The state vocational training agency is tendering to keep the CNC lathes and mills in its workshops running, and I want us to bid. They need a brushed DC servo motor for the feed axes, 2,000 a year. The cabinets stay, so we live with them: up to 165 V DC on the armature, 16 A continuous and 150 A for a fraction of a second, 24 V at 1.5 A to release a holding brake and 12 V to keep it open, 5 V for feedback, an input for an over-temperature contact, nothing else. The control wants 2,000 pulses a turn plus an index as 5 V line-driver pairs; the amplifier wants 6 V per 1,000 rpm. Power comes in through an M20 gland, feedback on a 17-pin MS3102 20-29P.

Ratings: 12 N m continuous, 100 N m peak, 1,500 rpm, 1.1 kW output. The shaft takes a 3 kN belt pull at its middle, and the bearings should last 15,000 h at a mean 500 rpm. If power fails it must hold a vertical slide that puts 8 N m on the shaft. It bolts up with four M12 on a 200 mm circle and a 114.3 mm pilot 5 mm high; the shaft sticks out 80 mm, the last 72 mm of it 32 h6 with a 10 x 8 key. Stay within 400 mm behind the mounting face and 130 mm from the shaft's centre, except on one side, where connections may reach 220 mm. Two people lift it into place, so 32 kg at most. Expect 40 °C air, coolant splash and fine chips.

The tender scores price and repair in their own workshops: their fitters must change brushes with the motor on the machine, and wearing parts should be standard ones. Aim for a factory cost under €900. We're a small motor works with four winders, and tooling for the whole job is capped at €150,000.

# The design

**What the feed axis asks**

1. **Three cases set the sizes.** Slow cutting needs 12 N m for as long as it lasts. Reversal needs 100 N m for under a second. The belt pulls 3 kN at 40 mm from the mounting face. At 1,500 rpm, 1.1 kW is only 1,100 / 157 = 7 N m, so heat at 12 N m rules the winding. Splash and chips rule out vents, so the motor is closed and sheds heat through its skin and the machine.

**Field and winding for 165 V**

2. **Ferrite magnets make the field.** A wound field needs a supply that the cabinet lacks. Rare-earth magnets would shorten the motor, but at a €900 cost the length is cheaper: there are 400 mm to use. Eight ferrite arcs, 110 mm long, are glued into a steel tube that is also the yoke.

3. **Eight poles keep the yoke thin.** The tube is 174 mm outside and 160 mm inside. Half a pole's 1.52 mWb through 7 x 110 mm gives about 1.0 T. Four poles with the same total flux would need a 14 mm wall. The tube would then weigh 8.0 kg, not 3.8 kg, and the motor would pass 32 kg.

4. **A wave winding gives the torque constant.** With 984 conductors in two paths, 8 x 984 x 0.00152 / (4π) = 0.95 N m/A. At 1,500 rpm that is about 150 V. Adding 12.6 A x 0.5 ohm and about 2 V at the brushes gives 158 V.

5. **There are 123 commutator bars on 41 slots.** The mean voltage between bars is 165 / (123 / 8) = 11 V. One bar per slot would give 32 V and invite flashover. Three coils go into each pair of slots together, so four winders lay 41 groups, not 123 coils. The core is 190 sheets of 0.5 mm, 120 mm across, with 0.75 mm of air to the magnets.

**Brushes that a fitter can reach**

6. **Eight brushes share the current.** Each has 4.85 x 16.85 mm of face. Four per polarity carry 14.5 A at 4.4 A/cm². A wave winding would run on two, but they would carry 17.7 A/cm², too much for electrographite in steady use.

7. **Every brush comes out radially.** A snap-in cap covers an M22 screw, which holds the brush and spring in a brass sleeve. The sleeve is moulded into an insulating holder and stops 1.5 mm from the commutator. Two copper rings behind the brushes each join four alternate sleeves. The box's earth bolt stands midway between two brushes, 22 mm clear of their caps' paths. In line with a brush, it would pass the carbon by only 0.2 mm and stop the cap.

**Carrying the belt pull**

8. **The front bearing is a 6208.** The bearing centres are 190 mm apart and the pull acts 55 mm ahead of the front one, which takes 3,000 x 245 / 190 = 3.87 kN. With a 32.5 kN rating, (32.5 / 3.87)³ = 592 million turns, or 19,700 h at 500 rpm. A 6207, at 27 kN, would reach 11,300 h and fail. The rear 6206 sees 0.87 kN and floats against a wave washer, so the shaft can grow.

9. **The shaft is C45.** Ahead of the front bearing, the weakest section is the 31.4 mm grinding relief at the shoulder: 96 N m of bending gives 32 MPa. Tripled for the notch, that is half of the 200 MPa or so that C45 stands in rotating bending. At peak torque the end key's flank sees 6,250 N / (3 x 40 mm) = 52 MPa.

**Holding the frame together**

10. **Four M6 studs run between the magnets.** They clamp front flange, tube and brush housing at about 4 kN each, or 200 MPa in the thread. A housing at 85 °C adds about 1 kN to each, so 250 MPa, above the 240 MPa at which class 4.6 yields: they should be class 8.8, which the model doesn't name yet. Screws into the tube's end have no room: an M6 leaves 0.5 mm each side in a 7 mm wall. Friction at the front joint holds 16,000 N x 0.15 x 0.0835 m = 200 N m, twice the peak. One dowel sets both the magnets' pitch ring and the housing, and so fixes the brushes' neutral position.

11. **Flange and housing are A356 aluminium.** In iron the pair would weigh nearly 6 kg more and break the mass limit. The housing has axial fins, since there is no fan.

**Stopping, speed and position**

12. **A spring-applied 16 N m brake holds the slide.** That is twice the 8 N m load. Shorting the armature would slow a falling slide but not hold it.

13. **Speed and position have separate sensors.** The amplifier wants an analogue voltage, so a hollow-shaft tachometer sits behind the rear bearing. The pulse coder rides on the shaft's tail on its own two bearings, so its disc and reader keep their gap. A thin steel flexure stops its body from turning.

14. **A spun steel cup covers all three.** It is 1.2 mm thick. A casting die or drawing dies would eat tooling money that the laminations need. About 5 mm remains between the coder's cover and the cup's bottom.

**Keeping coolant out and carbon dust away**

15. **Every opening has its own seal.** There is a lip seal at the shaft, O-rings at the brush caps, coder and cup, and sponge gaskets at the terminal box. Seam sealer is brushed over both ends of the tube from outside, since a gasket between the faces would cost the friction that holds the torque. The earth bolt's locknut is bedded in the same sealer, which also fills the bolt's hole. Brake, tachometer and coder plug into sealed sockets in the housing's rear wall, so the motor's brush dust stays out of the cup.

16. **Power and signals part at the housing.** Two 22 mm ducts lead into the box. The armature's 6 mm² leads take one and end on M6 studs. Brake and thermostat wires take the other, to a four-pole strip, with the feedback cables to the 17-pin receptacle. The supply's earth has its own frame screw.

**How the pieces are made**

- Flange and housing: gravity die-cast, then turned and drilled. A pressure die is hard to pay back at 2,000 a year.
- Laminations: stamped, because 380,000 a year repay a die.
- Tube, shaft, balance rings, collars, friction plate, coder body and hub: turned; the shaft's seats are ground.
- Box, lid, carriers, flexure and retainer: cut from sheet, and folded where needed.
- Brush holders, screws, caps and coder cover: moulded.
- Bought: magnets, commutator, brushes, bearings, seals, brake, tachometer, code disc, reader and line driver, connectors and fasteners.

**Order of assembly**

1. Put balance rings, collars, core and commutator on the shaft. Wind, solder, wedge, band and varnish; skim the commutator and balance.
2. Press on the rear bearing, then the flange with its clamped front bearing. Add circlip, seal, key and studs.
3. Guide the magnetised stator over the armature under restraint.
4. Fit thermostat, sockets, ring leads, holders and wave washer in the housing, and solder the rings to the sleeves. Slide it over the studs, tighten the nuts and seal both ends of the tube.
5. Insert brushes, screws and caps.
6. Add tachometer, brake and coder; plug them in and close the cup.
7. Mount and wire the box, close its lid and bond the plate.

For service, brushes come out from outside, and three screws free the cup. Whoever opens the tube cuts its sealer and brushes on new.

**Check against the brief**

- 12 N m continuous: 14.5 A hot against 16 A. The winding is estimated at 100 K above 40 °C air; to be tested.
- 100 N m peak: 105 A by the torque constant, about 135 A with saturation, against 150 A. Hot magnets raise that by 14.5 / 12.6 to about 155 A: missed. Wider teeth, which saturate less, must be worked out. The amplifier must cut the peak off after 0.7 s; the buyer has yet to confirm that it does. Whether the peak demagnetises the magnets is to be tested with them cold.
- 1,500 rpm and 1.1 kW: 158 V on paper against 165 V. A few per cent more flux would use up that margin, so to be tested.
- Bearing life: met, 19,700 h. At a steady 1,500 rpm it falls to 6,600 h.
- Holding 8 N m: met, 16 N m.
- Brake supply: met, 1.25 A. Held open on 12 V, it should keep the closed cup under 100 °C; to be tested.
- Feedback signals: to be tested. The reader alone gives no pairs, so a line driver on the coder board makes the three at 5 V.
- Connectors, mounting and shaft end: met, with an M20 gland and a 20-29P, four 13.5 mm holes on 200 mm, a 114.3 x 5 mm pilot, and 80 mm of shaft, 72 mm of it 32 h6 with a 10 x 8 key.
- Length behind the face: met, 356 mm. Radius: met, 116 mm at the flange corners. Connection side: met, 193 mm at the box's corners.
- Mass: met by estimate, about 28 kg with the brake.
- Brush change on the machine: met for all eight.
- Standard wearing parts: met for bearings and seals, missed for the brushes, which are bought to size. A catalogue brush in electrographite, with its spring and contact plate, has yet to be chosen. The sleeves and holders must then be resized for it, and the current density worked out again; the model doesn't have this. The brake's disc and the tachometer's brushes still need a catalogue number too.
- Over-temperature contact: met. It opens at 85 °C on the housing, so it catches slow overload only; a jam is left to the amplifier.
- Splash and chips: to be tested. The sealer leaves the faces of the tube's joints dry, so their friction stands; the earth path is still to be measured.
- 2,000 a year with four winders: not shown. Each armature gets about 3 h; a trial winding must be timed.
- €900: not costed. Ferrite magnets and the spun cup serve it. Bought parts and hours must be priced before we bid.
- €150,000 of tooling: not costed. Gravity dies and spinning serve it. The dies and four moulds must be priced before we bid.

design.py (build123d, millimetres) builds the pieces and their assembly, and ends with product, the parts list, where each made piece names the folder of its shop programs. Its other words: bodies: what moves as one, the first standing still; joins: how the copies of a body hold; joints: a tree, each at 0 in the pose drawn; cables: drawn only; order: each copy with the way it comes from, and how far; show: about six seconds of the product at work; stands: false if it is held, hung or bolted down; mounted: what a wall, door or bench holds; yearly: how many are made in a year; spec: the ratings, loads, sizes and flows of such a product; drives: what moves each axis. Part 1 of 4:

FILE: design.py
"""Permanent-magnet brushed DC servo motor: 12 N m, 1500 rpm, with holding brake, tachometer and pulse coder."""

import math
from functools import cache

from build123d import *


# The motor's own frame: z along the shaft, 0 on the mounting face; x toward the terminal box; y up.
# An outline is a list of (radius, z) corners; a third number chamfers that corner.

# ---- Threads and fits
PITCH = {2.5: 0.45, 3: 0.5, 4: 0.7, 5: 0.8, 6: 1, 8: 1.25, 10: 1.5}
CLEARANCE_HOLE = {3: 3.4, 4: 4.5, 5: 5.5, 6: 6.6, 8: 9}
SPIGOT_PLAY = 0.06
SLIDE_PLAY = 0.02
PRESS = 0.04
BEARING_PRESS = 0.01  # k5
BEARING_PLAY = 0.015  # H7
KEY_PRESS = 0.03  # P9
BOND_PLAY = 0.25  # round a moulding that is bonded
GLUE_LINE = 0.05
LEAD_IN = 0.5
DRAFT = 1.5
STOCK = 1.5  # on the machined faces of castings

# ---- Stations along the axis
SHAFT_END = 80
FLANGE_T, NECK_L = 18, 2
TUBE_L = 136
HOUSING_L = 87
Z_TUBE = -FLANGE_T - NECK_L
Z_JOINT = Z_TUBE - TUBE_L
Z_CUP = Z_JOINT - HOUSING_L
Z_PARTING = -198
Z_BRUSH = -178.5
BODY_D = 174
NECK_D = BODY_D - 0.4  # the round step between flange and tube

# ---- Bearings and shaft seal: bore, outside, width
FRONT_BEARING = (40, 80, 18)  # 6208; under a 3 kN belt pull it lasts 20,000 h at a feed axis' mean of 500 rpm
REAR_BEARING = (30, 62, 16)  # 6206
CODER_BEARING = (15, 24, 5)  # 6802
SEAL = (40, 62, 7)
Z_FRONT_BEARING = -6  # its front face
Z_REAR_BEARING = -197  # its front face
Z_SHOULDER = Z_FRONT_BEARING - FRONT_BEARING[2]
NIP = 0.2  # the outer ring stands proud of its hub, so that the retainer clamps it
Z_HUB = Z_SHOULDER + NIP
WAVE_OD, WAVE_ID, WAVE_T, WAVE_H = 61.6, 52.3, 0.7, 2.8  # 5.5 high when free, 120 N as fitted
Z_WAVE = Z_REAR_BEARING - REAR_BEARING[2] - WAVE_H

# ---- Front flange: the machine-tool face with a 114.3 h7 pilot and four M12 bolts on a 200 circle
FLANGE_SIDE = 175
FLANGE_CORNER_D = 232
FLANGE_CORNER_R = 3
MOUNT_PCD, MOUNT_HOLE = 200, 13.5
PILOT_D, PILOT_H = 114.3, 5
SEAL_DEPTH, SEAL_LIP_D = 7.3, 54
RELIEF_D, RELIEF_L = 70, 2  # clears the bearing's inner ring and circlip
POCKET_IN, POCKET_OUT, POCKET_FLOOR, RIB_W = 54, 74, -8, 16
RETAINER_OD, RETAINER_ID, RETAINER_T, RETAINER_PCD = 106, 70, 4, 94
RETAINER_SEAT, RETAINER_CBORE = -4, 8.5
DOWEL_D, DOWEL_L, DOWEL_R, DOWEL_ANGLE = 3, 10, 83.5, 315
DOWEL_SLIP = 3.1  # its hole in the piece that lifts off
TIE_R, TIE_L, TIE_THREAD, TIE_DEPTH = 73, 250, 15, 12  # four M6 studs, set in the flange first, in the gaps between the magnets, 4 kN each
DIAGONALS = [45, 135, 225, 315]

# ---- Stator
TUBE_BORE = 160
REGISTER_D, REGISTER_L = 170, 5
JOINT_SEALER_T, JOINT_SEALER_LAP = 0.6, 3  # over both ends of the tube; stays clear of the M12 bolts' washers
POLES = 8
POLE_ANGLES = [360 / POLES * (k + 0.5) for k in range(POLES)]
MAGNET_L, MAGNET_ARC, MAGNET_BEVEL = 110, 32, 3  # 19 degrees from pole face to pole face, for a commutation zone of 14
AIR_GAP = 0.75
# One dowel in the tube clocks both the magnets' spacer and the brush housing, and so fixes the brushes' neutral.
NEUTRAL_R, NEUTRAL_ANGLE, NEUTRAL_DEPTH, NEUTRAL_RIB = 82.5, 90, 4.5, 9
SPACER_T, SPACER_BEND, SPACER_BORE, SPACER_PLAY, SPACER_GUIDE = 1, 1, 136, 0.2, 7
SPACER_TAB_R, SPACER_TAB_L = 65, 12
PLATE_W, PLATE_L, PLATE_T, Z_PLATE = 70, 115, 0.5, -99

# ---- Armature: simplex wave winding, 123 coils of 4 turns in 41 slots; 984 conductors and 1.52 mWb a pole give 0.95 N m/A, at 0.5 ohm
# 12 N m takes 12.6 A cold and 14.5 A hot, with the winding 100 K above the air; 1500 rpm takes 158 V
CORE_D, SHEET_T, SHEETS, Z_CORE = 120, 0.5, 190, -47
CORE_L = SHEETS * SHEET_T
Z_MIDDLE = Z_CORE - CORE_L / 2
Z_MAGNET_END = Z_MIDDLE - MAGNET_L / 2
SLOTS, TOOTH_W, SLOT_ROOT, SLOT_TOP, SLOT_MOUTH = 41, 2.8, 41, 58.5, 2
SLOT_PITCH = 360 / SLOTS
SLOT_SLOPE = math.radians(SLOT_PITCH / 2)
VENTS, VENT_D, VENT_R = 6, 12, 30
CORE_COLLAR_D, CORE_COLLAR_T = 47, 6  # clamps the stack inside its vents
LINER_T, LINER_CUFF, LINER_PLAY = 0.25, 2.5, 0.02
LINER_TOP = SLOT_TOP - LINER_PLAY
WEDGE_T = 2.5  # the liner laps the wedge's flanks by this much, which is the winding's creepage to the iron
COIL_SPAN, COIL_STRAIGHT, COIL_SLANT, COIL_NOSE, LAYER_GAP = 5, 3, 10, 3, 0.3
COIL_LAYERS = [(49 + LAYER_GAP, SLOT_TOP - WEDGE_T), (SLOT_ROOT, 49)]  # upper and lower coil side, from and to radius
WIRE_D, LEAD_R, Z_FAN = 1.32, 49.5, -159  # the ends fan out as far as Z_FAN and drop into the risers
BAND_T = 1.5
BALANCE_D, BALANCE_T, REAR_BALANCE_T = 72, 6, 5  # both rings lie open to a drill on the wound armature
BARS, MICA_T, COMM_D = 3 * SLOTS, 0.6, 90
BAR_PITCH = 360 / BARS
WAVE_STEP = (BARS + 1) // (POLES // 2)  # bars from a coil's start to its finish
Z_RISER, BAR_L, RISER_L, RISER_R = -162, 28, 5, 52.5
FORK_W, FORK_L = 2 * WIRE_D + 0.05, 3.5  # takes two wire ends
BAR_FOOT, BAR_NECK, DOVETAIL_L = 35, 41, 5
UNDERCUT = 0.8  # of the mica below the brush track
BUSH_D, BUSH_L = 48, 30.5
ROTOR_ANGLE = -45  # where the keyways point

# ---- Shaft: 32 h6 end with a DIN 6885 key and an M10 end hole
END_D = 32
Z_END = 8  # the square shoulder for a pulley or coupling
END_TAP, END_THREAD = 10, 22
COLLAR_D, CORE_SEAT, COMM_SEAT, TACHO_SEAT, BRAKE_SEAT, STUB_D = 48, 40, 37, 25, 20, 10
Z_COLLAR = Z_CORE + CORE_COLLAR_T + BALANCE_T
Z_COMM, Z_TACHO, Z_TACHO_NUT, Z_BRAKE_HUB, Z_STUB, Z_TAIL = -160, -222, -246, -254.5, -307, -325
STUB_THREAD = 10
NUT_PITCH, NUT_CHAMFER, NUT_RELIEF = 1.5, 1, (22.7, 3)  # M25 x 1.5 for the tachometer's nut; root and width of its relief
RUN_OUT_W, RUN_OUT_DEPTH = 2, 0.3  # grinding reliefs
SEAL_NOSE, SEAL_RAMP = 36.8, 3.5  # leads the seal's lip on
# keys: width, height, length, depth in the shaft, seat diameter, z of the middle
END_KEY = (10, 8, 50, 5, END_D, 48)
CORE_KEY = (12, 8, 90, 5, CORE_SEAT, Z_MIDDLE)
SMALL_KEY = (6, 6, 14, 3.5)
COMM_KEY = (*SMALL_KEY, COMM_SEAT, Z_COMM - 11)  # in line with the core's key, it sets the first bar under the first slot
TACHO_KEY = (*SMALL_KEY, TACHO_SEAT, Z_TACHO - 11)
BRAKE_KEY = (*SMALL_KEY, BRAKE_SEAT, Z_BRAKE_HUB - 11)
KEYS = [END_KEY, CORE_KEY, COMM_KEY, TACHO_KEY, BRAKE_KEY]
CORE_KEYWAY, SMALL_KEYWAY = 3.3, 2.8
# DIN 471 circlips: groove diameter, thickness, lug height, back width, plier hole, lug width, gap
FRONT_CIRCLIP = (37.5, 1.75, 6, 4.4, 2.5, 5, 5.6)
BRAKE_CIRCLIP = (19, 1.2, 4, 2.6, 2, 4, 3.6)

# ---- Brush housing
SHELL_R, COLLAR_STEP = 88.2, 0.1  # at the parting line; the step where the fins end
BEAD_H, BEAD_W = 0.4, 2  # the ridge along the parting line
FIN_R, FIN_ROOT, FIN_TIP, FIN_END_R = 105, 7.5, 4.6, 101.5
FIN_FRONT, FIN_REAR = 36.5, 40  # lengths from the parting line
BOSS_R, BOSS_W = 104, 35
ROOT_FILLET, TIP_FILLET = 2, 1.7
ROOM_R, ROOM_FILLET = 81, 2.5
CUP_SPIGOT_L, WALL_T = 8, 7
Z_BACK = Z_CUP - CUP_SPIGOT_L
Z_FLOOR = Z_BACK + WALL_T
HUB_R, DISH_R, Z_DISH = 38, 53, -215
RECESS_D, Z_RECESS, TACHO_PILOT = 94, -221, 52
BRAKE_BOSS_D, BRAKE_BOSS_H = 14, 8
CAP_BORE = 30
CAP_LEAD_IN, CAP_LEAD_ANGLE = 102, 30  # from this radius outward, for the cap's O-ring
HOLDER_BORE, HOLDER_SEAT, HOLDER_BORE_END = 27, 90, 74
CLOCK_D, CLOCK_Y, CLOCK_END = 3, -13.3, 84  # half a hole in the seat's wall squares the brush to the bars
RING_POST_R, RING_POST_W, RING_POST_THREAD, Z_RING_POST = 44.5, 9, 10, -202  # two, under the ring carrier
TIE_CONE = (10, 2.5)  # diameter and depth of the lead-in for each stud
PAD_X, PAD_W, Z_PAD = 100, 116, Z_PARTING + 0.5
PAD_POCKET = (33, 52, 92)  # from and to y, out to x
BOX_SCREWS = [(y, z) for y in (40, -40) for z in (-216, -229)]
EARTH_SCREWS, EARTH_THREAD = [(y, -212.5) for y in (28.5, -28.5)], 13  # for the bonding lead and for the supply's earth core
DUCT_D, DUCT_END = 22, 72
DUCTS = [(y, -222) for y in (12.5, -12.5)]  # for the armature leads and for the signals
TACHO_SLOT, TACHO_RIB = (42, 77, 6, 10), (14, 7)  # the lead's way out of the recess: from and to x, width, depth; width and height of the rib under it
WALL_SOCKETS = {"Brake": 16, "Tachometer": -16, "Coder": -31}  # angles of the sealed M8 sockets in the rear wall
SOCKET_THREAD, SOCKET_PITCH, SOCKET_TAIL, SOCKET_FLANGE = 10, 0.75, 12, 3
MATE_D, MATE_PITCH, MATE_L, CABLE_PLUG_D, CABLE_PLUG_L = 8, 1, 6.5, 12.5, 43
# grommets: hole, panel, bore, flange
BOX_GROMMET = (16, 2, 12, 21)
COVER_GROMMET = (6, 2, 4, 9)
STAT_Y, STAT_PITCH = -66, 24  # thermostat
THIRDS = [60, 180, 300]  # brake screws and cup pillars

# ---- Brush gear, each along its own radius
SLEEVE_W, SLEEVE_H, SLEEVE_WALL, SLEEVE_L = 8, 20, 1.5, 34
SLEEVE_R = COMM_D / 2 + 1.5
SLEEVE_END = SLEEVE_R + SLEEVE_L
DIMPLE_D, DIMPLE_DEPTH, DIMPLE_Y, DIMPLE_R = 3, 0.9, 5, 74  # four drill points key the sleeve in its moulding
BRUSH_PLAY, BRUSH_L = 0.15, 22  # 10 of wear travel
BRUSH_WIRE, BRUSH_TURNS, CONTACT_T = 0.6, 7, 0.6  # oval spring 36 long when free, 3.8 N on a new brush and 2.1 N on a worn one
HOLDER_NOSE, HOLDER_HEAD, HOLDER_MOUTH, HOLDER_DRAFT = 68, 9.5, 23, 0.6
PLUG_D, PLUG_PITCH, PLUG_NOSE, PLUG_L, PLUG_SLOT = 22, 1.5, (18, 3), 9, (2, 2.5)  # M22 x 1.5
HOLDER_THREAD, PLUG_CHAMFER = 7, 0.9
CAP_D, CAP_RIM, CAP_DOME = 29.5, 2.7, 1.8
CAP_LAND_D, CAP_LAND, CAP_WALL = 26.8, 2.6, 2
# Four free fingers hold the cap: each bends 0.4 under 4 N, at 1.3 % strain, so that it goes in under a thumb.
FINGER_W, FINGER_T, FINGER_L, FINGER_PLAY = 5, 1, 9, 0.15
BARB_H, BARB_CREST, BARB_LEAD, BARB_RETURN = 0.4, 0.2, 20, 35  # the last two in degrees
CATCH_D, CATCH_L = 24.2, 3  # the barbs' groove in the holder
CAP_CORD = 2
CAP_SLOT, CAP_SLOT_Z = (4, 1.5, 1), 3.4  # two blind slots in the rim for a blade: width, depth, height; their floor, clear of the O-ring
RING_IN, RING_OUT, RING_T, RING_BEND = 60, 65.5, 1, 1
TAB_IN, TAB_OUT, TAB_L, ARM_W = 50, 56, 24, 6
LUG_R, LUG_HOLE_R, LUG_HOLE = 76, 71.5, 3.5
RING_CARRIER_D, RING_CARRIER_BORE, RING_CARRIER_T = 135, 78, 3
Z_RINGS = [Z_RING_POST + RING_CARRIER_T, Z_RING_POST - RING_T]  # their rear faces: one ring on each side of the carrier
RING_ANGLES = [POLE_ANGLES[2], POLE_ANGLES[1]]  # where their lugs point

# ---- Rear cup
CUP_D, CUP_T, CUP_CORNER = 172, 1.2, 4
CUP_BORE = CUP_D - 2 * CUP_T
CUP_PLAY, CUP_GAP = 0.4, 0.6
CUP_LEAD_IN, SEAL_LEAD_ANGLE = 0.6, 20  # inside the rim, for the O-ring
CUP_CORD, CUP_GROOVE_W, CUP_GROOVE_D = 2.5, 3.4, CUP_BORE - 4
Z_CUP_SEAL = Z_CUP - 3.7
# hexagon standoffs: thread, across flats, length, stud, depth of the tapped end
PILLAR = (5, 8, 100, 8, 10)
STANDOFF = (3, 5.5, 12, 5, 6)
Z_CUP_BOTTOM = Z_BACK - PILLAR[2]

# ---- Tachometer and brake
TACHO_D, TACHO_BORE, TACHO_L, TACHO_PCD, TACHO_RING_T = 90, 60, 16, 82, 3
TACHO_COMM_D, TACHO_BOX = 40, (14, 5, 5)  # length, width and height of a brush box
TACHO_ROTOR_L = Z_TACHO - Z_TACHO_NUT
TACHO_NUT = (38, 32, 7, 5, 2)  # KM5: outside, face, height, width and depth of its slots
TACHO_SCREWS = [90, 210, 330]
Z_BRAKE = -256  # the friction face; the disc floats on its hub, which starts 1.5 ahead of it
BRAKE_D, BRAKE_L, BRAKE_PCD, BRAKE_HOLE, BRAKE_SLEEVE = 128, 48.4, 112, 6.4, 10
BRAKE_DISC, BRAKE_ARMATURE, BRAKE_GAP, BRAKE_HUB_D, BRAKE_HUB_L, BRAKE_HUB_FLATS = 9, 7, 0.2, 34, 20, 30
BRAKE_LEADS = 26  # where they leave the coil, from its mounting face
FRICTION_T, FRICTION_BORE, FRICTION_PILOT = Z_BACK - Z_BRAKE, 40, 2

# ---- Pulse coder; its pieces are drawn with z toward the rear
CARRIER_T, CARRIER_BORE = 4, 60
Z_CARRIER = Z_BRAKE - BRAKE_L
Z_CODER = -322  # the body's rear face
CODER_D, CODER_T, CODER_BOSS_D, CODER_L, CODER_LIP_D = 80, 5, 32, 12, 21.5
CODER_TABLE_D, CODER_TABLE_H = 48, 2  # only this lies on the flexure, whose arms are free both ways
CODER_CORD, CODER_GROOVE_D, CODER_GROOVE_W = 1.5, 78, 2
FLEXURE_T, FLEXURE_BEND, FLEXURE_W, FLEXURE_LEG, FLEXURE_END = 0.3, 1.5, 44, 39, 54
EAR_W, EAR_R, FLEXURE_SCREW = 20, 48, 14.5
Z_TABLE = -CODER_T - CODER_TABLE_H
FLEXURE_RISE = Z_CARRIER - CARRIER_T - Z_CODER + Z_TABLE
HUB_SHOULDER, HUB_FLANGE, HUB_TOP = (17.5, 1), (24, 4), 7  # diameter and height over the body
DISC_D, DISC_T = 50.8, 1
READER_IN, READER_OUT, READER_W, READER_H, READER_SLOT = 16.5, 33, 26.7, 10.2, (27, 1.8)
READER_EAR, READER_SCREWS = 8, [(-30, 10.4), (-30, -10.4)]
READER_PINS = [(-31, 2.54 * k) for k in range(-2, 3)]
BOARD_D, BOARD_BORE, BOARD_T, BOARD_SCREW_R, BOARD_HOLE, PIN_HOLE = 74, 20, 1.6, 31, 3.2, 1
SOCKET_X = 16  # the board's keyed socket
DRIVER_Y = 20  # the line driver, beside the board's bore
COVER_WALL, COVER_SKIRT, COVER_TOP, COVER_PLAY, COVER_DRAFT = 2, 5, 24, 0.3, 1
WELL_D, COVER_LEAD_IN = 7, 0.5

# ---- Terminal box; its pieces are drawn with z away from the pad, x up and y along the shaft
BOX_H, BOX_W, BOX_DEPTH, Z_BOX = 118, 68, 82, -234
BOX_T, BOX_BEND = 2, 1
LID_T, LID_BEND, LID_CORNER = 1.5, 1.5, 2
GASKET_T, GASKET_GAP = 1.5, 1  # closed-cell sponge, free and squeezed against steel stops
TRAY_W = BOX_W - 2 * (LID_T + GASKET_GAP)
TRAY_DEPTH = BOX_DEPTH - LID_T - GASKET_GAP
TRAY_FLANGE, TRAY_TAB, TRAY_RELIEF, TRAY_SLIT, TRAY_SEAM = 32, 13, 0.5, 1.2, 0.2
SEALER_W = 4  # the bead in the tray's corners
LID_SCREW_X, LID_SCREW_Z, LID_TOP_Y = 51, (9, 58), -22
LID_SCREWS = {  # by the side that they are on
    "rear": [(x * LID_SCREW_X, z) for x in (1, -1) for z in LID_SCREW_Z],
    "front": [(x * LID_SCREW_X, LID_SCREW_Z[1]) for x in (1, -1)],
    "top": [(x * LID_SCREW_X, LID_TOP_Y) for x in (1, -1)],
}
EARTH_X, EARTH_Z = 0, 16  # midway between two brushes, clear of their caps
LID_FRONT_EDGE = 25  # clears the earth bolt
GLAND_Y, GLAND_Z, GLAND_HOLE = 12, 20, 20.3  # M20 x 1.5
PLUG_Z, RECEPTACLE_HOLE, RECEPTACLE_PITCH = 55, 32, 29.4  # MS3102 shell size 20
STRIP_X, STRIP_Y, STRIP_POLES, STRIP_PITCH, STRIP_W, STRIP_H = -28, -7.5, 4, 10, 19, 15.5
STRIP_TUBE, STRIP_BORE, STRIP_AXIS, STRIP_BODY, STRIP_SCREW = 5.4, 3.5, 3.9, 7.4, 4.8
POST_D, POST_L, LID_POST_L = 4.2, 12, BOX_T + GASKET_GAP  # self-clinching standoffs under the strip and the lid
POSTS = [(STRIP_X, STRIP_Y + k * STRIP_PITCH) for k in (1, -1)]
TRAY_SCREWS, TRAY_EARTHS, TRAY_DUCTS = ([(y, z - Z_BOX) for y, z in places] for places in (BOX_SCREWS, EARTH_SCREWS, DUCTS))
PAD_SCREWS = TRAY_SCREWS + TRAY_EARTHS
BLOCK_X, BLOCK_Y = TRAY_DUCTS[0][0], -19  # the armature's stud block
BLOCK_L, BLOCK_W, BLOCK_H, BLOCK_EAR, BLOCK_FIXING = 62, 16, 16, 5, 53
BARRIER_T, BARRIER_PITCH, STUD_PITCH, STUD_L, STUD_HEAD = 2, 19, 22, 16, (10, 4)
BLOCK_STUDS, BLOCK_STUD_L = [(BLOCK_X + side * BLOCK_FIXING / 2, BLOCK_Y) for side in (1, -1)], 14  # self-clinching, M4

AXIS_H = FIN_R
UP, DOWN = (Align.CENTER, Align.CENTER, Align.MIN), (Align.CENTER, Align.CENTER, Align.MAX)


# ---------------------------------------------------------------- helpers
def polar(radius, angle):
    return radius * math.cos(math.radians(angle)), radius * math.sin(math.radians(angle))


def slope(length, angle=DRAFT):
    return length * math.tan(math.radians(angle))


def chamfered(outline):
    """The outline with each marked corner replaced by the two ends of its chamfer."""
    points = []
    for k, (r, z, *size) in enumerate(outline):
        for other in (outline[k - 1], outline[(k + 1) % len(outline)]) if size else ():
            part = size[0] / math.dist((r, z), other[:2])
            points.append((r + (other[0] - r) * part, z + (other[1] - z) * part))
        if not size:
            points.append((r, z))
    return points


def half_section(outline, rounded=(), radius=0):
    """The sketch that is revolved about z; the corners in rounded get a fillet."""
    with BuildSketch(Plane.XZ) as section:
        with BuildLine():
            Polyline(*chamfered(outline), close=True)
        make_face()
        if rounded:
            fillet([v for v in section.vertices() if any(math.dist((v.X, v.Y), p) < 1e-4 for p in rounded)], radius)
    return section.sketch


def bent_section(plane, face, bends, thickness):
    """Sheet seen edge on: face is the line along one of its sides, which lies to the left of it."""
    with BuildSketch(plane) as section:
        with BuildLine():
            FilletPolyline(*face, radius=bends)
            offset(amount=thickness, side=Side.LEFT)
        make_face()
    return section.sketch


def bore(diameter, depth):
    """A hole down from each present location."""
    Cylinder(diameter / 2, depth, align=DOWN, mode=Mode.SUBTRACT)


def tap_drill(size):
    return round(size - PITCH[size], 2)


def blind_depth(size, thread):
    return thread + 3 * PITCH[size]


def blind_thread(size, thread):
    bore(size, thread)
    bore(tap_drill(size), blind_depth(size, thread))


def facing_back(x=0, y=0, z=0):
    """A place whose own z points to the rear; x stays."""
    return Location((x, y, z), (180, 0, 0))


def radial(angle, radius, z=Z_BRUSH):
    """A place whose own z points outward, with y along the shaft."""
    return Location(Plane(origin=(*polar(radius, angle), z), x_dir=(*polar(1, angle + 90), 0), z_dir=(*polar(1, angle), 0)))


def on_pad(y, z):
    return radial(0, PAD_X, z) * Pos(y, 0, 0)


# ---------------------------------------------------------------- frame
FRONT_SEAT_R, REAR_SEAT_R = ((bearing[1] + BEARING_PLAY) / 2 for bearing in (FRONT_BEARING, REAR_BEARING))
FLANGE_FRONT = [(FLANGE_CORNER_D / 2 + 1, 0), ((PILOT_D - SLIDE_PLAY) / 2, 0), ((PILOT_D - SLIDE_PLAY) / 2, PILOT_H, LEAD_IN),
                (SEAL[1] / 2, PILOT_H, LEAD_IN), (SEAL[1] / 2, PILOT_H - SEAL_DEPTH), (SEAL_LIP_D / 2, PILOT_H - SEAL_DEPTH)]
FLANGE_REAR = [(SEAL_LIP_D / 2, Z_FRONT_BEARING + RELIEF_L), (RELIEF_D / 2, Z_FRONT_BEARING + RELIEF_L), (RELIEF_D / 2, Z_FRONT_BEARING),
               (FRONT_SEAT_R, Z_FRONT_BEARING), (FRONT_SEAT_R, Z_HUB, LEAD_IN),
               ((TUBE_BORE - SPIGOT_PLAY) / 2, Z_HUB, LEAD_IN), ((TUBE_BORE - SPIGOT_PLAY) / 2, Z_TUBE),
               (NECK_D / 2, Z_TUBE), (NECK_D / 2, -FLANGE_T), (FLANGE_CORNER_D / 2 + 1, -FLANGE_T)]


def flange_pocket():
    """One of the four rooms between the diagonal ribs."""
    with BuildSketch(Plane.XY.offset(Z_HUB - STOCK)) as pocket:
        Circle(POCKET_OUT)
        Circle(POCKET_IN, mode=Mode.SUBTRACT)
        with Locations((RIB_W / math.sqrt(2), 0)):
            Rectangle(POCKET_OUT, POCKET_OUT, rotation=-45, align=(Align.MIN, Align.MIN), mode=Mode.INTERSECT)
        fillet(pocket.vertices(), 6)
    with BuildPart() as room:
        extrude(pocket.sketch, POCKET_FLOOR - Z_HUB + STOCK, dir=(0, 0, 1), taper=2 * DRAFT)
        fillet(room.edges().group_by(Axis.Z)[-1], 3)
    return room.part


@cache
def flange_casting():
    with BuildPart() as casting:
        with BuildSketch(Plane.XY.offset(Z_TUBE - STOCK)) as back:
            inward = 2 * slope(STOCK - Z_TUBE)
            Rectangle(FLANGE_SIDE - inward, FLANGE_SIDE - inward)
            Circle((FLANGE_CORNER_D - inward) / 2, mode=Mode.INTERSECT)
            fillet(back.vertices(), FLANGE_CORNER_R)
        extrude(amount=2 * STOCK - Z_TUBE, taper=-DRAFT)
        with Locations((0, 0, STOCK)):
            Cone(PILOT_D / 2 + STOCK + 0.3, PILOT_D / 2 + STOCK, PILOT_H, align=UP)
        with Locations((0, 0, Z_HUB - STOCK)):
            Cone(TUBE_BORE / 2 + STOCK, TUBE_BORE / 2 + STOCK + 0.3, Z_TUBE - Z_HUB, align=UP)
        fillet([e for e in casting.edges().filter_by(GeomType.CIRCLE) if e.is_closed and Z_HUB < e.arc_center.Z < PILOT_H], 2)
        seat, lip, step = FRONT_BEARING[1] / 2 - STOCK, SEAL_LIP_D / 2 - STOCK, Z_FRONT_BEARING - STOCK
        cored = [(0, Z_HUB - STOCK), (seat, Z_HUB - STOCK), (seat - 0.8, step), (lip, step), (lip - 0.4, STOCK), (lip, PILOT_H + STOCK), (0, PILOT_H + STOCK)]
        revolve(half_section(cored, [cored[2]], 3), Axis.Z, mode=Mode.SUBTRACT)
        with PolarLocations(0, 4):
            add(flange_pocket(), mode=Mode.SUBTRACT)
    return casting.part


def make_flange():
    with BuildPart() as flange:
        add(flange_casting())
        revolve(half_section(FLANGE_FRONT + FLANGE_REAR), Axis.Z, mode=Mode.INTERSECT)
        with Locations(*[polar(MOUNT_PCD / 2, a) for a in DIAGONALS]):
            bore(MOUNT_HOLE, FLANGE_T)
        with Locations(*[(*polar(RETAINER_PCD / 2, a), PILOT_H) for a in DIAGONALS]):
            bore(RETAINER_CBORE, PILOT_H - RETAINER_SEAT)
            bore(CLEARANCE_HOLE[4], PILOT_H - Z_HUB)
        with Locations(*[facing_back(*polar(TIE_R, a), Z_HUB) for a in DIAGONALS]):
            blind_thread(6, TIE_THREAD)
        with Locations(facing_back(*polar(DOWEL_R, DOWEL_ANGLE), Z_TUBE)):
            bore(DOWEL_D, DOWEL_L / 2 + 1)
    return flange.part


def make_retainer():
    with BuildPart() as retainer:
        with BuildSketch():
            Circle(RETAINER_OD / 2)
            Circle(RETAINER_ID / 2, mode=Mode.SUBTRACT)
            with Locations(*[polar(RETAINER_PCD / 2, a) for a in DIAGONALS]):
                Circle(4 / 2, mode=Mode.SUBTRACT)  # M4
        extrude(amount=RETAINER_T)
    return retainer.part


TUBE_OUTSIDE = [(BODY_D / 2, Z_TUBE, 0.3), (BODY_D / 2, Z_JOINT, 0.3)]
TUBE_INSIDE = [(REGISTER_D / 2, Z_JOINT, LEAD_IN), (REGISTER_D / 2, Z_MAGNET_END), (TUBE_BORE / 2, Z_MAGNET_END, 0.3), (TUBE_BORE / 2, Z_TUBE, LEAD_IN)]
NEUTRAL = polar(NEUTRAL_R, NEUTRAL_ANGLE)


def make_tube():
    with BuildPart() as tube:
        revolve(half_section(TUBE_OUTSIDE + TUBE_INSIDE), Axis.Z)
        with Locations((*polar(DOWEL_R, DOWEL_ANGLE), Z_TUBE)):
            bore(DOWEL_SLIP, DOWEL_L / 2 + 1)
        with Locations(facing_back(*NEUTRAL, Z_MAGNET_END)):
            bore(DOWEL_D, NEUTRAL_DEPTH + 1)
    return tube.part


SPACER_TAB_W = 2 * slope(SPACER_TAB_R, (360 / POLES - MAGNET_ARC) / 2) - SPACER_PLAY


def spacer_face():
    """The ring with the guides for the studs and the notch for the dowel."""
    with BuildSketch() as face:
        Circle((REGISTER_D - SPACER_PLAY) / 2)
        Circle(SPACER_BORE / 2, mode=Mode.SUBTRACT)
        with Locations(*[polar(TIE_R, a) for a in DIAGONALS]):
            Circle(SPACER_GUIDE / 2, mode=Mode.SUBTRACT)
        with Locations(polar(REGISTER_D / 2, NEUTRAL_ANGLE)):
            SlotCenterToCenter(REGISTER_D - 2 * NEUTRAL_R, DOWEL_SLIP, rotation=NEUTRAL_ANGLE, mode=Mode.SUBTRACT)
    return face.sketch


def make_magnet_spacer():
    """The magnets butt against its ring, and its tabs stand between them."""
    with BuildPart() as tab:
        outside = [(SPACER_TAB_R, SPACER_TAB_L), (SPACER_TAB_R, 0), (SPACER_BORE / 2 + SPACER_T, 0)]
        extrude(bent_section(Plane.XZ, outside, SPACER_BEND + SPACER_T, SPACER_T), SPACER_TAB_W / 2, both=True)
    with BuildPart() as spacer:
        extrude(spacer_face(), SPACER_T, dir=(0, 0, 1))
        with PolarLocations(0, POLES):
            add(tab.part)
    return spacer.part


def make_magnet():
    """Glued in unmagnetised; a fixture in the tube then makes the eight north and south in turn."""
    with BuildPart() as magnet:
        with BuildSketch() as arc:
            Circle(TUBE_BORE / 2 - GLUE_LINE)
            Circle(CORE_D / 2 + AIR_GAP, mode=Mode.SUBTRACT)
            Polygon((0, 0), polar(TUBE_BORE, -MAGNET_ARC / 2), polar(TUBE_BORE, MAGNET_ARC / 2), align=None, mode=Mode.INTERSECT)
            chamfer(arc.vertices().group_by(Axis.X)[0], MAGNET_BEVEL)  # eases the teeth under the pole
        extrude(amount=MAGNET_L / 2, both=True)
    return magnet.part


def make_rating_plate():
    inside = BODY_D / 2 + GLUE_LINE
    half = math.degrees(PLATE_L / 2 / (inside + PLATE_T / 2))
    with BuildPart() as plate:
        with BuildSketch():
            Circle(inside + PLATE_T)
            Circle(inside, mode=Mode.SUBTRACT)
            Polygon((0, 0), polar(BODY_D, -half), polar(BODY_D, half), align=None, mode=Mode.INTERSECT)
        extrude(amount=PLATE_W / 2, both=True)
    return plate.part


# ---------------------------------------------------------------- brush housing
Z_SPIGOT, Z_HUB_FACE = Z_JOINT + REGISTER_L, Z_REAR_BEARING
SPIGOT_INSIDE = NEUTRAL_R - NEUTRAL_RIB / 2 - 1
HOUSING_FRONT = [(SHELL_R + 1, Z_JOINT), ((REGISTER_D - SPIGOT_PLAY) / 2, Z_JOINT), ((REGISTER_D - SPIGOT_PLAY) / 2, Z_SPIGOT, LEAD_IN), (SPIGOT_INSIDE, Z_SPIGOT)]
HOUSING_BORE = [(HUB_R + 1, Z_HUB_FACE), (REAR_SEAT_R, Z_HUB_FACE, LEAD_IN), (REAR_SEAT_R, Z_WAVE), (TACHO_PILOT / 2, Z_WAVE, LEAD_IN)]
HOUSING_RECESS = [(TACHO_PILOT / 2, Z_RECESS, LEAD_IN), (RECESS_D / 2, Z_RECESS), (RECESS_D / 2, Z_BACK, LEAD_IN)]
HOUSING_REAR = [((CUP_BORE - CUP_PLAY) / 2, Z_BACK, 1), ((CUP_BORE - CUP_PLAY) / 2, Z_CUP), (SHELL_R + 1, Z_CUP)]
RING_POSTS = [(side * RING_POST_R, 0) for side in (1, -1)]


def finned_half(front):
    """The shell from the parting line to the fins' ends: a fin between each two brushes, and at each brush a boss in front and two ribs behind."""
    length, way = (FIN_FRONT, 1) if front else (FIN_REAR, -1)
    beside_pad = lambda angle: not front and math.cos(math.radians(angle)) > 0.5
    with BuildSketch() as section:
        Circle(SHELL_R)
        with Locations(*[Rot(0, 0, a) for a in range(0, 360, 360 // POLES) if not beside_pad(a)]):
            Polygon((SHELL_R - 1, -FIN_ROOT / 2), (FIN_R, -FIN_TIP / 2), (FIN_R, FIN_TIP / 2), (SHELL_R - 1, FIN_ROOT / 2), align=None)
        with Locations(*[Rot(0, 0, a) for a in POLE_ANGLES if not beside_pad(a)]):
            foot, edge = ROOM_R, BOSS_W / 2
            if front:
                Polygon((foot, -edge - 1), (BOSS_R, -edge), (BOSS_R, edge), (foot, edge + 1), align=None)
            else:
                Polygon((foot, edge - FIN_ROOT + 1), (BOSS_R, edge - FIN_TIP), (BOSS_R, edge), (foot, edge + 1), align=None)
                Polygon((foot, -edge - 1), (BOSS_R, -edge), (BOSS_R, FIN_TIP - edge), (foot, FIN_ROOT - edge - 1), align=None)
        corners = [v for v in section.vertices() if abs(v.Y) > 0.1]
        fillet([v for v in corners if math.hypot(v.X, v.Y) < SHELL_R + 1], ROOT_FILLET)
        fillet([v for v in section.vertices() if math.hypot(v.X, v.Y) > BOSS_R - 1], TIP_FILLET)
    with BuildPart() as half:
        extrude(section.sketch, length, taper=DRAFT)
        revolve(half_section([(FIN_END_R, length), (FIN_END_R + 8, length), (FIN_END_R + 8, length - 8)]), Axis.Z, mode=Mode.SUBTRACT)
    return Location((0, 0, Z_PARTING), (90 - 90 * way, 0, 0)) * half.part


def box_pad():
    """The table for the terminal box, cored from behind under both ends."""
    first, last, roof = PAD_POCKET
    with BuildPart() as pad:
        with BuildSketch() as section:
            Polygon((50, -PAD_W / 2), (PAD_X + STOCK + 1, -PAD_W / 2), (PAD_X + STOCK + 1, PAD_W / 2), (50, PAD_W / 2), align=None)
            fillet(section.vertices().group_by(Axis.X)[-1], TIP_FILLET)
        extrude(amount=FIN_REAR, taper=DRAFT)
        with BuildSketch(Plane.XY.offset(WALL_T)) as pockets:
            with Locations((roof, (first + last) / 2), (roof, -(first + last) / 2)):
                Rectangle(roof, last - first - 2, align=(Align.MAX, Align.CENTER))
            Circle(SHELL_R + 1, mode=Mode.SUBTRACT)
            fillet(pockets.vertices(), 2.5)
        extrude(amount=FIN_REAR - WALL_T, taper=-DRAFT, mode=Mode.SUBTRACT)
    return facing_back(z=Z_PARTING) * pad.part


@cache
def housing_room():
    """The commutator's room, open to the front, round the bearing hub and the dish."""
    top, hub = Z_SPIGOT + STOCK, Z_HUB_FACE + STOCK
    cored = TACHO_PILOT / 2 - STOCK
    corners = [(ROOM_R - slope(top - Z_FLOOR, 1.2), Z_FLOOR), (DISH_R + 1, Z_FLOOR), (DISH_R, Z_DISH), (HUB_R + 0.6, Z_DISH)]
    seat = REAR_BEARING[1] / 2 - STOCK
    floor = (seat - 0.6, Z_WAVE + STOCK)
    outline = [(0, top), (ROOM_R, top), *corners, (HUB_R, hub), (seat, hub), floor, (cored, Z_WAVE + STOCK), (cored - 0.4, Z_RECESS - STOCK), (0, Z_RECESS - STOCK)]
    with BuildPart() as room:
        revolve(half_section(outline, [*corners, floor], ROOM_FILLET), Axis.Z)
        with Locations(*[(*polar(BRAKE_PCD / 2, a), Z_FLOOR) for a in THIRDS]):
            Cone(BRAKE_BOSS_D / 2 + 0.4, BRAKE_BOSS_D / 2, BRAKE_BOSS_H, align=UP, mode=Mode.SUBTRACT)
        with Locations((*NEUTRAL, Z_FLOOR)):  # rib for the dowel
            Cone(NEUTRAL_RIB / 2 + slope(top - Z_FLOOR), NEUTRAL_RIB / 2, top - Z_FLOOR, align=UP, mode=Mode.SUBTRACT)
        with BuildSketch(Plane.XY.offset(Z_RING_POST)):
            with PolarLocations(HUB_R + 1, 2):
                SlotCenterToCenter(2 * (RING_POST_R - HUB_R - 1), RING_POST_W)
        extrude(amount=Z_DISH - Z_RING_POST, taper=-DRAFT, mode=Mode.SUBTRACT)
        with BuildSketch(Plane.XY.offset(Z_FLOOR + TACHO_RIB[1])):
            Rectangle(ROOM_R, TACHO_RIB[0], align=(Align.MIN, Align.CENTER))
        extrude(amount=-TACHO_RIB[1], taper=-2 * DRAFT, mode=Mode.SUBTRACT)
        mouth, depth = TIE_CONE[0] / 2, TIE_CONE[1]
        with Locations(*[(*polar(TIE_R, a), Z_FLOOR) for a in DIAGONALS]):
            Cone(mouth - depth, mouth, depth, align=DOWN)
            Cone(mouth, mouth + 0.2, ROOM_FILLET, align=UP)
    return room.part


def shell(z):
    """A corner on the housing's tapered outside."""
    return SHELL_R - COLLAR_STEP - slope(abs(z - Z_PARTING)), z


FRONT_BEAD = [(NECK_D / 2, -FLANGE_T), (NECK_D / 2, Z_TUBE), (BODY_D / 2, Z_TUBE), (BODY_D / 2, Z_TUBE - JOINT_SEALER_LAP)]
REAR_BEAD = [(BODY_D / 2, Z_JOINT + JOINT_SEALER_LAP), shell(Z_JOINT), shell(Z_JOINT - JOINT_SEALER_LAP)]


def make_joint_bead(inside):
    """Sealer over one end of the tube, brushed on from outside, so that the clamped faces stay dry."""
    outside = BODY_D / 2 + JOINT_SEALER_T
    with BuildPart() as bead:
        revolve(half_section([*inside, (outside, inside[-1][1]), (outside, inside[0][1])]), Axis.Z)
    return bead.part


@cache
def housing_casting():
    top, bottom = Z_SPIGOT + STOCK, Z_BACK - STOCK
    with BuildPart() as casting:
        add(finned_half(front=True))
        add(finned_half(front=False))
        revolve(half_section([(0, top), shell(top), shell(Z_PARTING + FIN_FRONT - 1), (0, Z_PARTING + FIN_FRONT - 1)]), Axis.Z)
        revolve(half_section([(0, bottom), shell(bottom), shell(Z_PARTING - FIN_REAR + 1), (0, Z_PARTING - FIN_REAR + 1)]), Axis.Z)
        revolve(half_section([(ROOM_R, Z_PARTING), (SHELL_R - COLLAR_STEP, Z_PARTING - BEAD_W / 2), (SHELL_R + BEAD_H, Z_PARTING), (SHELL_R - COLLAR_STEP, Z_PARTING + BEAD_W / 2)]), Axis.Z)
        add(box_pad())
        add(housing_room(), mode=Mode.SUBTRACT)
        floor = (RECESS_D / 2 - STOCK - 0.9, Z_RECESS - STOCK)
        revolve(half_section([(0, floor[1]), floor, (RECESS_D / 2 - STOCK, bottom), (0, bottom)], [floor], ROOM_FILLET), Axis.Z, mode=Mode.SUBTRACT)
    return casting.part


def make_housing():
    with BuildPart() as housing:
        add(housing_casting())
        # turned: tube spigot, bearing bore and tachometer register from the front; recess, cup spigot and O-ring groove from behind
        ahead, behind = Z_SPIGOT + 2 * STOCK, Z_BACK - 2 * STOCK
        revolve(half_section([*HOUSING_FRONT, (SPIGOT_INSIDE, ahead), (SHELL_R + 1, ahead)]), Axis.Z, mode=Mode.SUBTRACT)
        revolve(half_section([(0, ahead), (HUB_R + 1, ahead), *HOUSING_BORE, *HOUSING_RECESS, *HOUSING_REAR, (SHELL_R + 1, behind), (0, behind)]), Axis.Z, mode=Mode.SUBTRACT)
        with BuildSketch(Plane.XY.offset(Z_CUP_SEAL)):
            Circle(SHELL_R)
            Circle(CUP_GROOVE_D / 2, mode=Mode.SUBTRACT)
        extrude(amount=CUP_GROOVE_W / 2, both=True, mode=Mode.SUBTRACT)
        with Locations((*NEUTRAL, Z_SPIGOT)):
            bore(DOWEL_SLIP, DOWEL_L / 2)
        with Locations(*[(*p, Z_RING_POST) for p in RING_POSTS]):
            blind_thread(4, RING_POST_THREAD)
        # seats of the brush holders
        with Locations(*[radial(a, FIN_R) for a in POLE_ANGLES]):
            bore(CAP_BORE, FIN_R - HOLDER_SEAT)
            bore(HOLDER_BORE, FIN_R - HOLDER_BORE_END)
            with Locations((0, CLOCK_Y)):
                bore(CLOCK_D, FIN_R - CLOCK_END)
            Cone(CAP_BORE / 2, CAP_BORE / 2 + slope(FIN_R - CAP_LEAD_IN, CAP_LEAD_ANGLE), FIN_R - CAP_LEAD_IN, align=DOWN, mode=Mode.SUBTRACT)
        # pad of the terminal box
        with Locations((PAD_X, 0, Z_PAD)):
            Box(10, 2 * PAD_W, 2 * FIN_REAR, align=(Align.MIN, Align.CENTER, Align.MAX), mode=Mode.SUBTRACT)
        with Locations(*[on_pad(y, z) for y, z in DUCTS]):
            bore(DUCT_D, PAD_X - DUCT_END)
        with Locations(*[on_pad(y, z) for y, z in BOX_SCREWS]):
            bore(5, PAD_X - PAD_POCKET[2] + 2)  # M5
        with Locations(*[on_pad(y, z) for y, z in EARTH_SCREWS]):
            blind_thread(5, EARTH_THREAD)
        # rear wall
        with Locations(*[facing_back(*polar(TIE_R, a), Z_BACK) for a in DIAGONALS]):
            bore(CLEARANCE_HOLE[6], WALL_T + 1)
        with Locations(*[facing_back(*polar(TIE_R, a), Z_BACK) for a in THIRDS]):
            bore(PILLAR[0], WALL_T + 1)
        with Locations(*[facing_back(*polar(BRAKE_PCD / 2, a), Z_BACK) for a in THIRDS]):
            blind_thread(6, WALL_T + BRAKE_BOSS_H)
        with Locations(*[facing_back(side * STAT_PITCH / 2, STAT_Y, Z_BACK) for side in (1, -1)]):
            bore(3, WALL_T + 1)  # M3
        with Locations(*[facing_back(*polar(TACHO_PCD / 2, a), Z_RECESS) for a in TACHO_SCREWS]):
            blind_thread(4, Z_DISH - Z_RECESS + 1)
        with Locations(*[facing_back(*polar(TIE_R, a), Z_BACK) for a in WALL_SOCKETS.values()]):
            bore(SOCKET_THREAD, SOCKET_TAIL)
        first, last, width, depth = TACHO_SLOT
        with BuildSketch(Plane.XY.offset(Z_BACK)):
            with Locations(((first + last) / 2, 0)):
                SlotOverall(last - first, width)
        extrude(amount=depth, mode=Mode.SUBTRACT)
    return housing.part


# ---------------------------------------------------------------- brush gear; z is the distance from the motor's axis
DIMPLES = [Location((side * SLEEVE_W / 2, y, DIMPLE_R), (0, 90 * side, 0)) for side in (1, -1) for y in (DIMPLE_Y, -DIMPLE_Y)]


def sleeve_outside():
    with BuildPart() as outside:
        with Locations((0, 0, SLEEVE_R)):
            Box(SLEEVE_W, SLEEVE_H, SLEEVE_L, align=UP)
        with Locations(*DIMPLES):
            Cone(0, DIMPLE_D / 2, DIMPLE_DEPTH, align=DOWN, mode=Mode.SUBTRACT)
    return outside.part


def make_sleeve():
    with BuildPart() as sleeve:
        add(sleeve_outside())
        with Locations((0, 0, SLEEVE_R)):
            Box(SLEEVE_W - 2 * SLEEVE_WALL, SLEEVE_H - 2 * SLEEVE_WALL, SLEEVE_L, align=UP, mode=Mode.SUBTRACT)
    return sleeve.part


def holder_moulding():
    """Moulded round its sleeve; the head's shoulder sets the gap to the commutator, and the rib under it the angle."""
    top, shank, head = HOLDER_SEAT + HOLDER_HEAD, (HOLDER_BORE - BOND_PLAY) / 2, CAP_BORE / 2 - 0.15
    core, mouth, rib = (PLUG_D - PLUG_PITCH) / 2, HOLDER_MOUTH / 2, (CLOCK_D - 0.1) / 2
    taper = lambda length: slope(length, HOLDER_DRAFT)
    with BuildPart() as holder:
        revolve(half_section([(0, HOLDER_NOSE), (shank - taper(HOLDER_SEAT - HOLDER_NOSE), HOLDER_NOSE, 1), (shank, HOLDER_SEAT), (head, HOLDER_SEAT), (head - taper(HOLDER_HEAD), top),
                              (mouth + taper(HOLDER_HEAD - CATCH_L), top, 0.4), (mouth - taper(CATCH_L), HOLDER_SEAT), (core + 0.1, HOLDER_SEAT), (core, SLEEVE_END), (0, SLEEVE_END)]), Axis.Z)
        with Locations((0, CLOCK_Y, HOLDER_SEAT)):
            length = HOLDER_SEAT - CLOCK_END - 1
            Cone(rib - taper(length), rib, length, align=DOWN)
        add(sleeve_outside(), mode=Mode.SUBTRACT)
    return holder.part


def make_holder():
    with BuildPart() as holder:
        add(holder_moulding())
        with Locations((0, 0, HOLDER_SEAT)):
            bore(PLUG_D, HOLDER_THREAD)
            Cylinder(CATCH_D / 2, CATCH_L, align=UP, mode=Mode.SUBTRACT)
    return holder.part


def make_brush_screw():
    (nose_d, nose_l), (slot_w, slot_depth) = PLUG_NOSE, PLUG_SLOT
    with BuildPart() as screw:
        revolve(half_section([(0, 0), (nose_d / 2, 0), (nose_d / 2 + 0.2, nose_l), (PLUG_D / 2, nose_l, PLUG_CHAMFER), (PLUG_D / 2, PLUG_L, PLUG_CHAMFER), (0, PLUG_L)]), Axis.Z)
        with Locations((0, 0, PLUG_L)):
            Box(nose_d - 2, slot_w, slot_depth, align=DOWN, mode=Mode.SUBTRACT)
    return screw.part


FINGER_R, BARB_R = HOLDER_MOUTH / 2 - FINGER_PLAY, HOLDER_MOUTH / 2 + BARB_H
Z_CREST = CATCH_L - HOLDER_HEAD - BARB_H / slope(1, BARB_RETURN)


def cap_finger():
    """Runs from the dome down past the catch."""
    top, root, tip = CAP_LAND + CAP_RIM, FINGER_R - FINGER_T, FINGER_L + Z_CREST - BARB_CREST
    barb = [(BARB_R - slope(tip, BARB_LEAD), -FINGER_L), (BARB_R, Z_CREST - BARB_CREST), (BARB_R, Z_CREST), (FINGER_R, Z_CREST + (BARB_R - FINGER_R) / slope(1, BARB_RETURN))]
    with BuildPart() as finger:
        revolve(half_section([(root - slope(top, HOLDER_DRAFT), top), (root + slope(FINGER_L, HOLDER_DRAFT), -FINGER_L), *barb, (FINGER_R, top)]), Axis.Z)
        with BuildSketch(Plane.YZ):
            Polygon(*[(side * (FINGER_W / 2 + slope(z)), z) for side, z in ((-1, -FINGER_L), (1, -FINGER_L), (1, top), (-1, top))], align=None)
        extrude(amount=CAP_D, mode=Mode.INTERSECT)
    return finger.part


def make_brush_cap():
    """Snaps into the holder's mouth over the brush screw; z = 0 rests on the holder."""
    hollow, rim = FINGER_R - 0.15, CAP_LAND + CAP_RIM
    eave = (hollow - 0.1, rim - 1.2)
    with BuildPart() as cap:
        with BuildSketch(Plane.XZ):
            with BuildLine():
                Polyline(eave, (hollow, 0), (CAP_LAND_D / 2, 0), (CAP_LAND_D / 2, CAP_LAND), (CAP_D / 2, CAP_LAND), (CAP_D / 2, rim))
                TangentArc((0, rim + CAP_DOME), (CAP_D / 2, rim), tangent=(1, 0))
                Line((0, rim + CAP_DOME), (0, rim + CAP_DOME - CAP_WALL))
                TangentArc((0, rim + CAP_DOME - CAP_WALL), eave, tangent=(1, 0))
            make_face()
        revolve(axis=Axis.Z)
        with PolarLocations(0, 4):
            add(cap_finger())
        with Locations((0, CAP_D / 2, CAP_SLOT_Z), (0, -CAP_D / 2, CAP_SLOT_Z)):
            Box(CAP_SLOT[0], 2 * CAP_SLOT[1], CAP_SLOT[2], align=UP, mode=Mode.SUBTRACT)
    return cap.part


BRUSH_W, BRUSH_H = SLEEVE_W - 2 * SLEEVE_WALL - BRUSH_PLAY, SLEEVE_H - 2 * SLEEVE_WALL - BRUSH_PLAY
BRUSH_END = COMM_D / 2 + BRUSH_L


def make_brush_carbon():
    with BuildPart() as carbon:
        with Locations((0, 0, BRUSH_END)):
            Box(BRUSH_W, BRUSH_H, BRUSH_L + 1, align=DOWN)
        chamfer(carbon.edges().group_by(Axis.Z)[-1], 0.5)
        Cylinder(COMM_D / 2 + 0.01, 2 * BRUSH_H, rotation=(90, 0, 0), mode=Mode.SUBTRACT)  # bedded to the commutator
    return carbon.part


def oval_half_turn(pitch):
    """The wire's path from the middle of one flank round to the middle of the other."""
    radius, flank = BRUSH_W / 2 - 0.3 - BRUSH_WIRE / 2, (BRUSH_H - BRUSH_W) / 2
    climb = pitch / (4 * flank + 2 * math.pi * radius)
    with BuildLine() as half:
        end = Helix(2 * math.pi * radius * climb, math.pi * radius * climb, radius, center=(0, flank, flank * climb))
        Line((radius, 0, 0), end @ 0)
        Line(end @ 1, (-radius, 0, pitch / 2))
    return half.wire()


def make_brush_spring():
    """Wound oval, with a closed turn at each end, so that the sleeve guides it both ways."""
    closed = BRUSH_WIRE + 0.05
    active = (SLEEVE_END - BRUSH_END - BRUSH_WIRE - 2 * closed) / BRUSH_TURNS
    pitches = [pitch for pitch in (closed, *[active] * BRUSH_TURNS, closed) for _ in range(2)]
    halves = [Location((0, 0, BRUSH_END + BRUSH_WIRE / 2 + sum(pitches[:k]) / 2), (0, 0, 180 * k)) * oval_half_turn(pitch) for k, pitch in enumerate(pitches)]
    with BuildPart() as spring:
        with BuildLine() as coil:
            add(halves)
        with BuildSketch(Plane(origin=coil.wire() @ 0, z_dir=coil.wire() % 0)):
            Circle(BRUSH_WIRE / 2)
        sweep()
    return spring.part


def make_brush_contact():
    """The plate that the brush screw presses on the sleeve's end, with its braid to the carbon."""
    with BuildPart() as contact:
        with BuildSketch(Plane.XY.offset(SLEEVE_END)):
            RectangleRounded(SLEEVE_W - 0.5, SLEEVE_H - 0.8, 2.5)
        extrude(amount=CONTACT_T)
        with Locations((0, 0, BRUSH_END)):
            Cylinder(0.8, SLEEVE_END - BRUSH_END, align=UP)  # the braid's slack
    return contact.part


TAB_Y = SLEEVE_W / 2  # the tab's face lies on the sleeve's broad side
ARM_Y = TAB_Y + RING_T + RING_BEND

def ring_lead_face():
    """The ring with the lug for the armature lead and the four arms that carry the tabs."""
    with BuildSketch() as face:
        Circle(RING_OUT)
        Rectangle(LUG_R, ARM_W, align=(Align.MIN, Align.CENTER))
        Circle(RING_IN, mode=Mode.SUBTRACT)
        with Locations((LUG_HOLE_R, 0)):
            Circle(LUG_HOLE / 2, mode=Mode.SUBTRACT)
        with PolarLocations(0, 4):
            Polygon((TAB_IN, ARM_Y), (RING_IN + 1, ARM_Y), (RING_IN + 1, ARM_Y + ARM_W), (TAB_IN, ARM_Y + ARM_W), align=None)
    return face.sketch


def make_ring_lead():
    """Joins four alternate sleeves from behind; it is coated with epoxy, except at its tabs and its lug."""
    with BuildPart() as tab:
        extrude(bent_section(Plane.YZ.offset(TAB_IN), [(TAB_Y, TAB_L), (TAB_Y, 0), (ARM_Y + 1, 0)], RING_BEND + RING_T, RING_T), TAB_OUT - TAB_IN, dir=(1, 0, 0))
    with BuildPart() as ring:
        extrude(ring_lead_face(), RING_T, dir=(0, 0, 1))
        with PolarLocations(0, 4):
            add(tab.part)
    return ring.part


def ring_carrier_face():
    """With four slots for the tabs of the rear ring."""
    with BuildSketch() as face:
        Circle(RING_CARRIER_D / 2)
        Circle(RING_CARRIER_BORE / 2, mode=Mode.SUBTRACT)
        with Locations(*RING_POSTS):
            Circle(CLEARANCE_HOLE[4] / 2, mode=Mode.SUBTRACT)
        with PolarLocations(0, 4, start_angle=RING_ANGLES[1]):
            with Locations(((TAB_IN + TAB_OUT) / 2, (TAB_Y + ARM_Y) / 2)):
                Rectangle(TAB_OUT - TAB_IN + 1, ARM_Y - TAB_Y + 1, mode=Mode.SUBTRACT)
    return face.sketch


def make_ring_carrier():
    with BuildPart() as carrier:
        extrude(ring_carrier_face(), RING_CARRIER_T, dir=(0, 0, 1))
    return carrier.part


# ---------------------------------------------------------------- armature
# ground seats: diameter, front end, rear end
JOURNALS = [(END_D - BEARING_PRESS, SHAFT_END, Z_END), (FRONT_BEARING[0] + BEARING_PRESS, Z_END - SEAL_RAMP, Z_SHOULDER),
            (CORE_SEAT + PRESS, Z_COLLAR, Z_COMM), (COMM_SEAT + PRESS, Z_COMM, Z_REAR_BEARING), (REAR_BEARING[0] + BEARING_PRESS, Z_REAR_BEARING, Z_TACHO),
            (TACHO_SEAT - 2 * SLIDE_PLAY, Z_TACHO, Z_BRAKE_HUB), (BRAKE_SEAT - SLIDE_PLAY, Z_BRAKE_HUB, Z_STUB), (STUB_D - SLIDE_PLAY, Z_STUB, Z_TAIL)]
# grooves: root diameter, rear side, width
FRONT_GROOVES = [(FRONT_CIRCLIP[0], Z_FRONT_BEARING, FRONT_CIRCLIP[1] + 0.1), *[(round(d) - 2 * RUN_OUT_DEPTH, rear, RUN_OUT_W) for d, _, rear in JOURNALS[:2]]]
REAR_GROOVES = [*[(round(d) - 2 * RUN_OUT_DEPTH, front - RUN_OUT_W, RUN_OUT_W) for d, front, _ in JOURNALS[2:]], (NUT_RELIEF[0], Z_TACHO_NUT, NUT_RELIEF[1]),
                (BRAKE_CIRCLIP[0], Z_BRAKE_HUB - BRAKE_HUB_L - BRAKE_CIRCLIP[1] - 0.1, BRAKE_CIRCLIP[1] + 0.1)]


def shaft_outline(stock=0):
    """From the drive end to the tail; stock is left on the ground seats."""
    (end, _, _), (journal, land, _) = JOURNALS[:2]
    front = [(0, SHAFT_END), (end / 2 + stock, SHAFT_END, 1 + stock), (end / 2 + stock, Z_END), (SEAL_NOSE / 2 + stock, Z_END), (journal / 2 + stock, land), (journal / 2 + stock, Z_SHOULDER)]
    collar = [(COLLAR_D / 2, Z_SHOULDER, LEAD_IN), (COLLAR_D / 2, Z_COLLAR, LEAD_IN)]
    steps = [corner for d, a, b in JOURNALS[2:] for corner in ((d / 2 + stock, a), (d / 2 + stock, b, (NUT_CHAMFER if b == Z_BRAKE_HUB else LEAD_IN) + stock))]
    return [*front, *collar, *steps, (0, Z_TAIL)]


def key_seat(key):
    """The middle of a keyway's floor; the key's length lies along the shaft."""
    _, _, _, depth, seat, z = key
    return radial(0, seat / 2 - depth, z) * Rot(0, 0, 90)


def centre_hole(size):
    """Diameter and depth of the 60 degree cone at a tapped end hole."""
    return 1.3 * size, 1.3 * size / 2 / math.tan(math.radians(30))


def make_shaft():
    with BuildPart() as shaft:
        revolve(half_section(shaft_outline()), Axis.Z)
        for root, z, width in FRONT_GROOVES + REAR_GROOVES:
            with BuildSketch(Plane.XY.offset(z)):
                Circle(COLLAR_D)
                Circle(root / 2, mode=Mode.SUBTRACT)
            extrude(amount=width, mode=Mode.SUBTRACT)
        for key in KEYS:
            with BuildSketch(Plane(key_seat(key))):
                SlotOverall(key[2], key[0] - KEY_PRESS)
            extrude(amount=key[1], mode=Mode.SUBTRACT)
        for place, size, thread in ((Pos(0, 0, SHAFT_END), END_TAP, END_THREAD), (facing_back(z=Z_TAIL), 4, STUB_THREAD)):
            with Locations(place):
                blind_thread(size, thread)
                Cone(0, centre_hole(size)[0] / 2, centre_hole(size)[1], align=DOWN, mode=Mode.SUBTRACT)
    return shaft.part


def slot_half_width(x, inset=0):
    """The teeth have parallel sides, so the slot widens outward."""
    return x * math.tan(SLOT_SLOPE) - (TOOTH_W / 2 + inset) / math.cos(SLOT_SLOPE)


def slot_root(inset=0):
    """Radius of the slot's round bottom, and the point where it meets the flank."""
    radius = SLOT_ROOT * math.sin(SLOT_SLOPE) - TOOTH_W / 2 - inset
    return radius, (SLOT_ROOT - radius * math.sin(SLOT_SLOPE), radius * math.cos(SLOT_SLOPE))


def slot_face(top, inset=0):
    radius, (x, y) = slot_root(inset)
    with BuildSketch() as slot:
        with BuildLine():
            Polyline((x, -y), (top, -slot_half_width(top, inset)), (top, slot_half_width(top, inset)), (x, y))
            ThreePointArc((x, y), (SLOT_ROOT - radius, 0), (x, -y))
        make_face()
    return slot.sketch


LAMINATION_BORE, LAMINATION_KEYWAY = CORE_SEAT + 0.1, CORE_KEY[0] + 0.05
VENT_ANGLES = [360 / VENTS * (k + 0.5) for k in range(VENTS)]
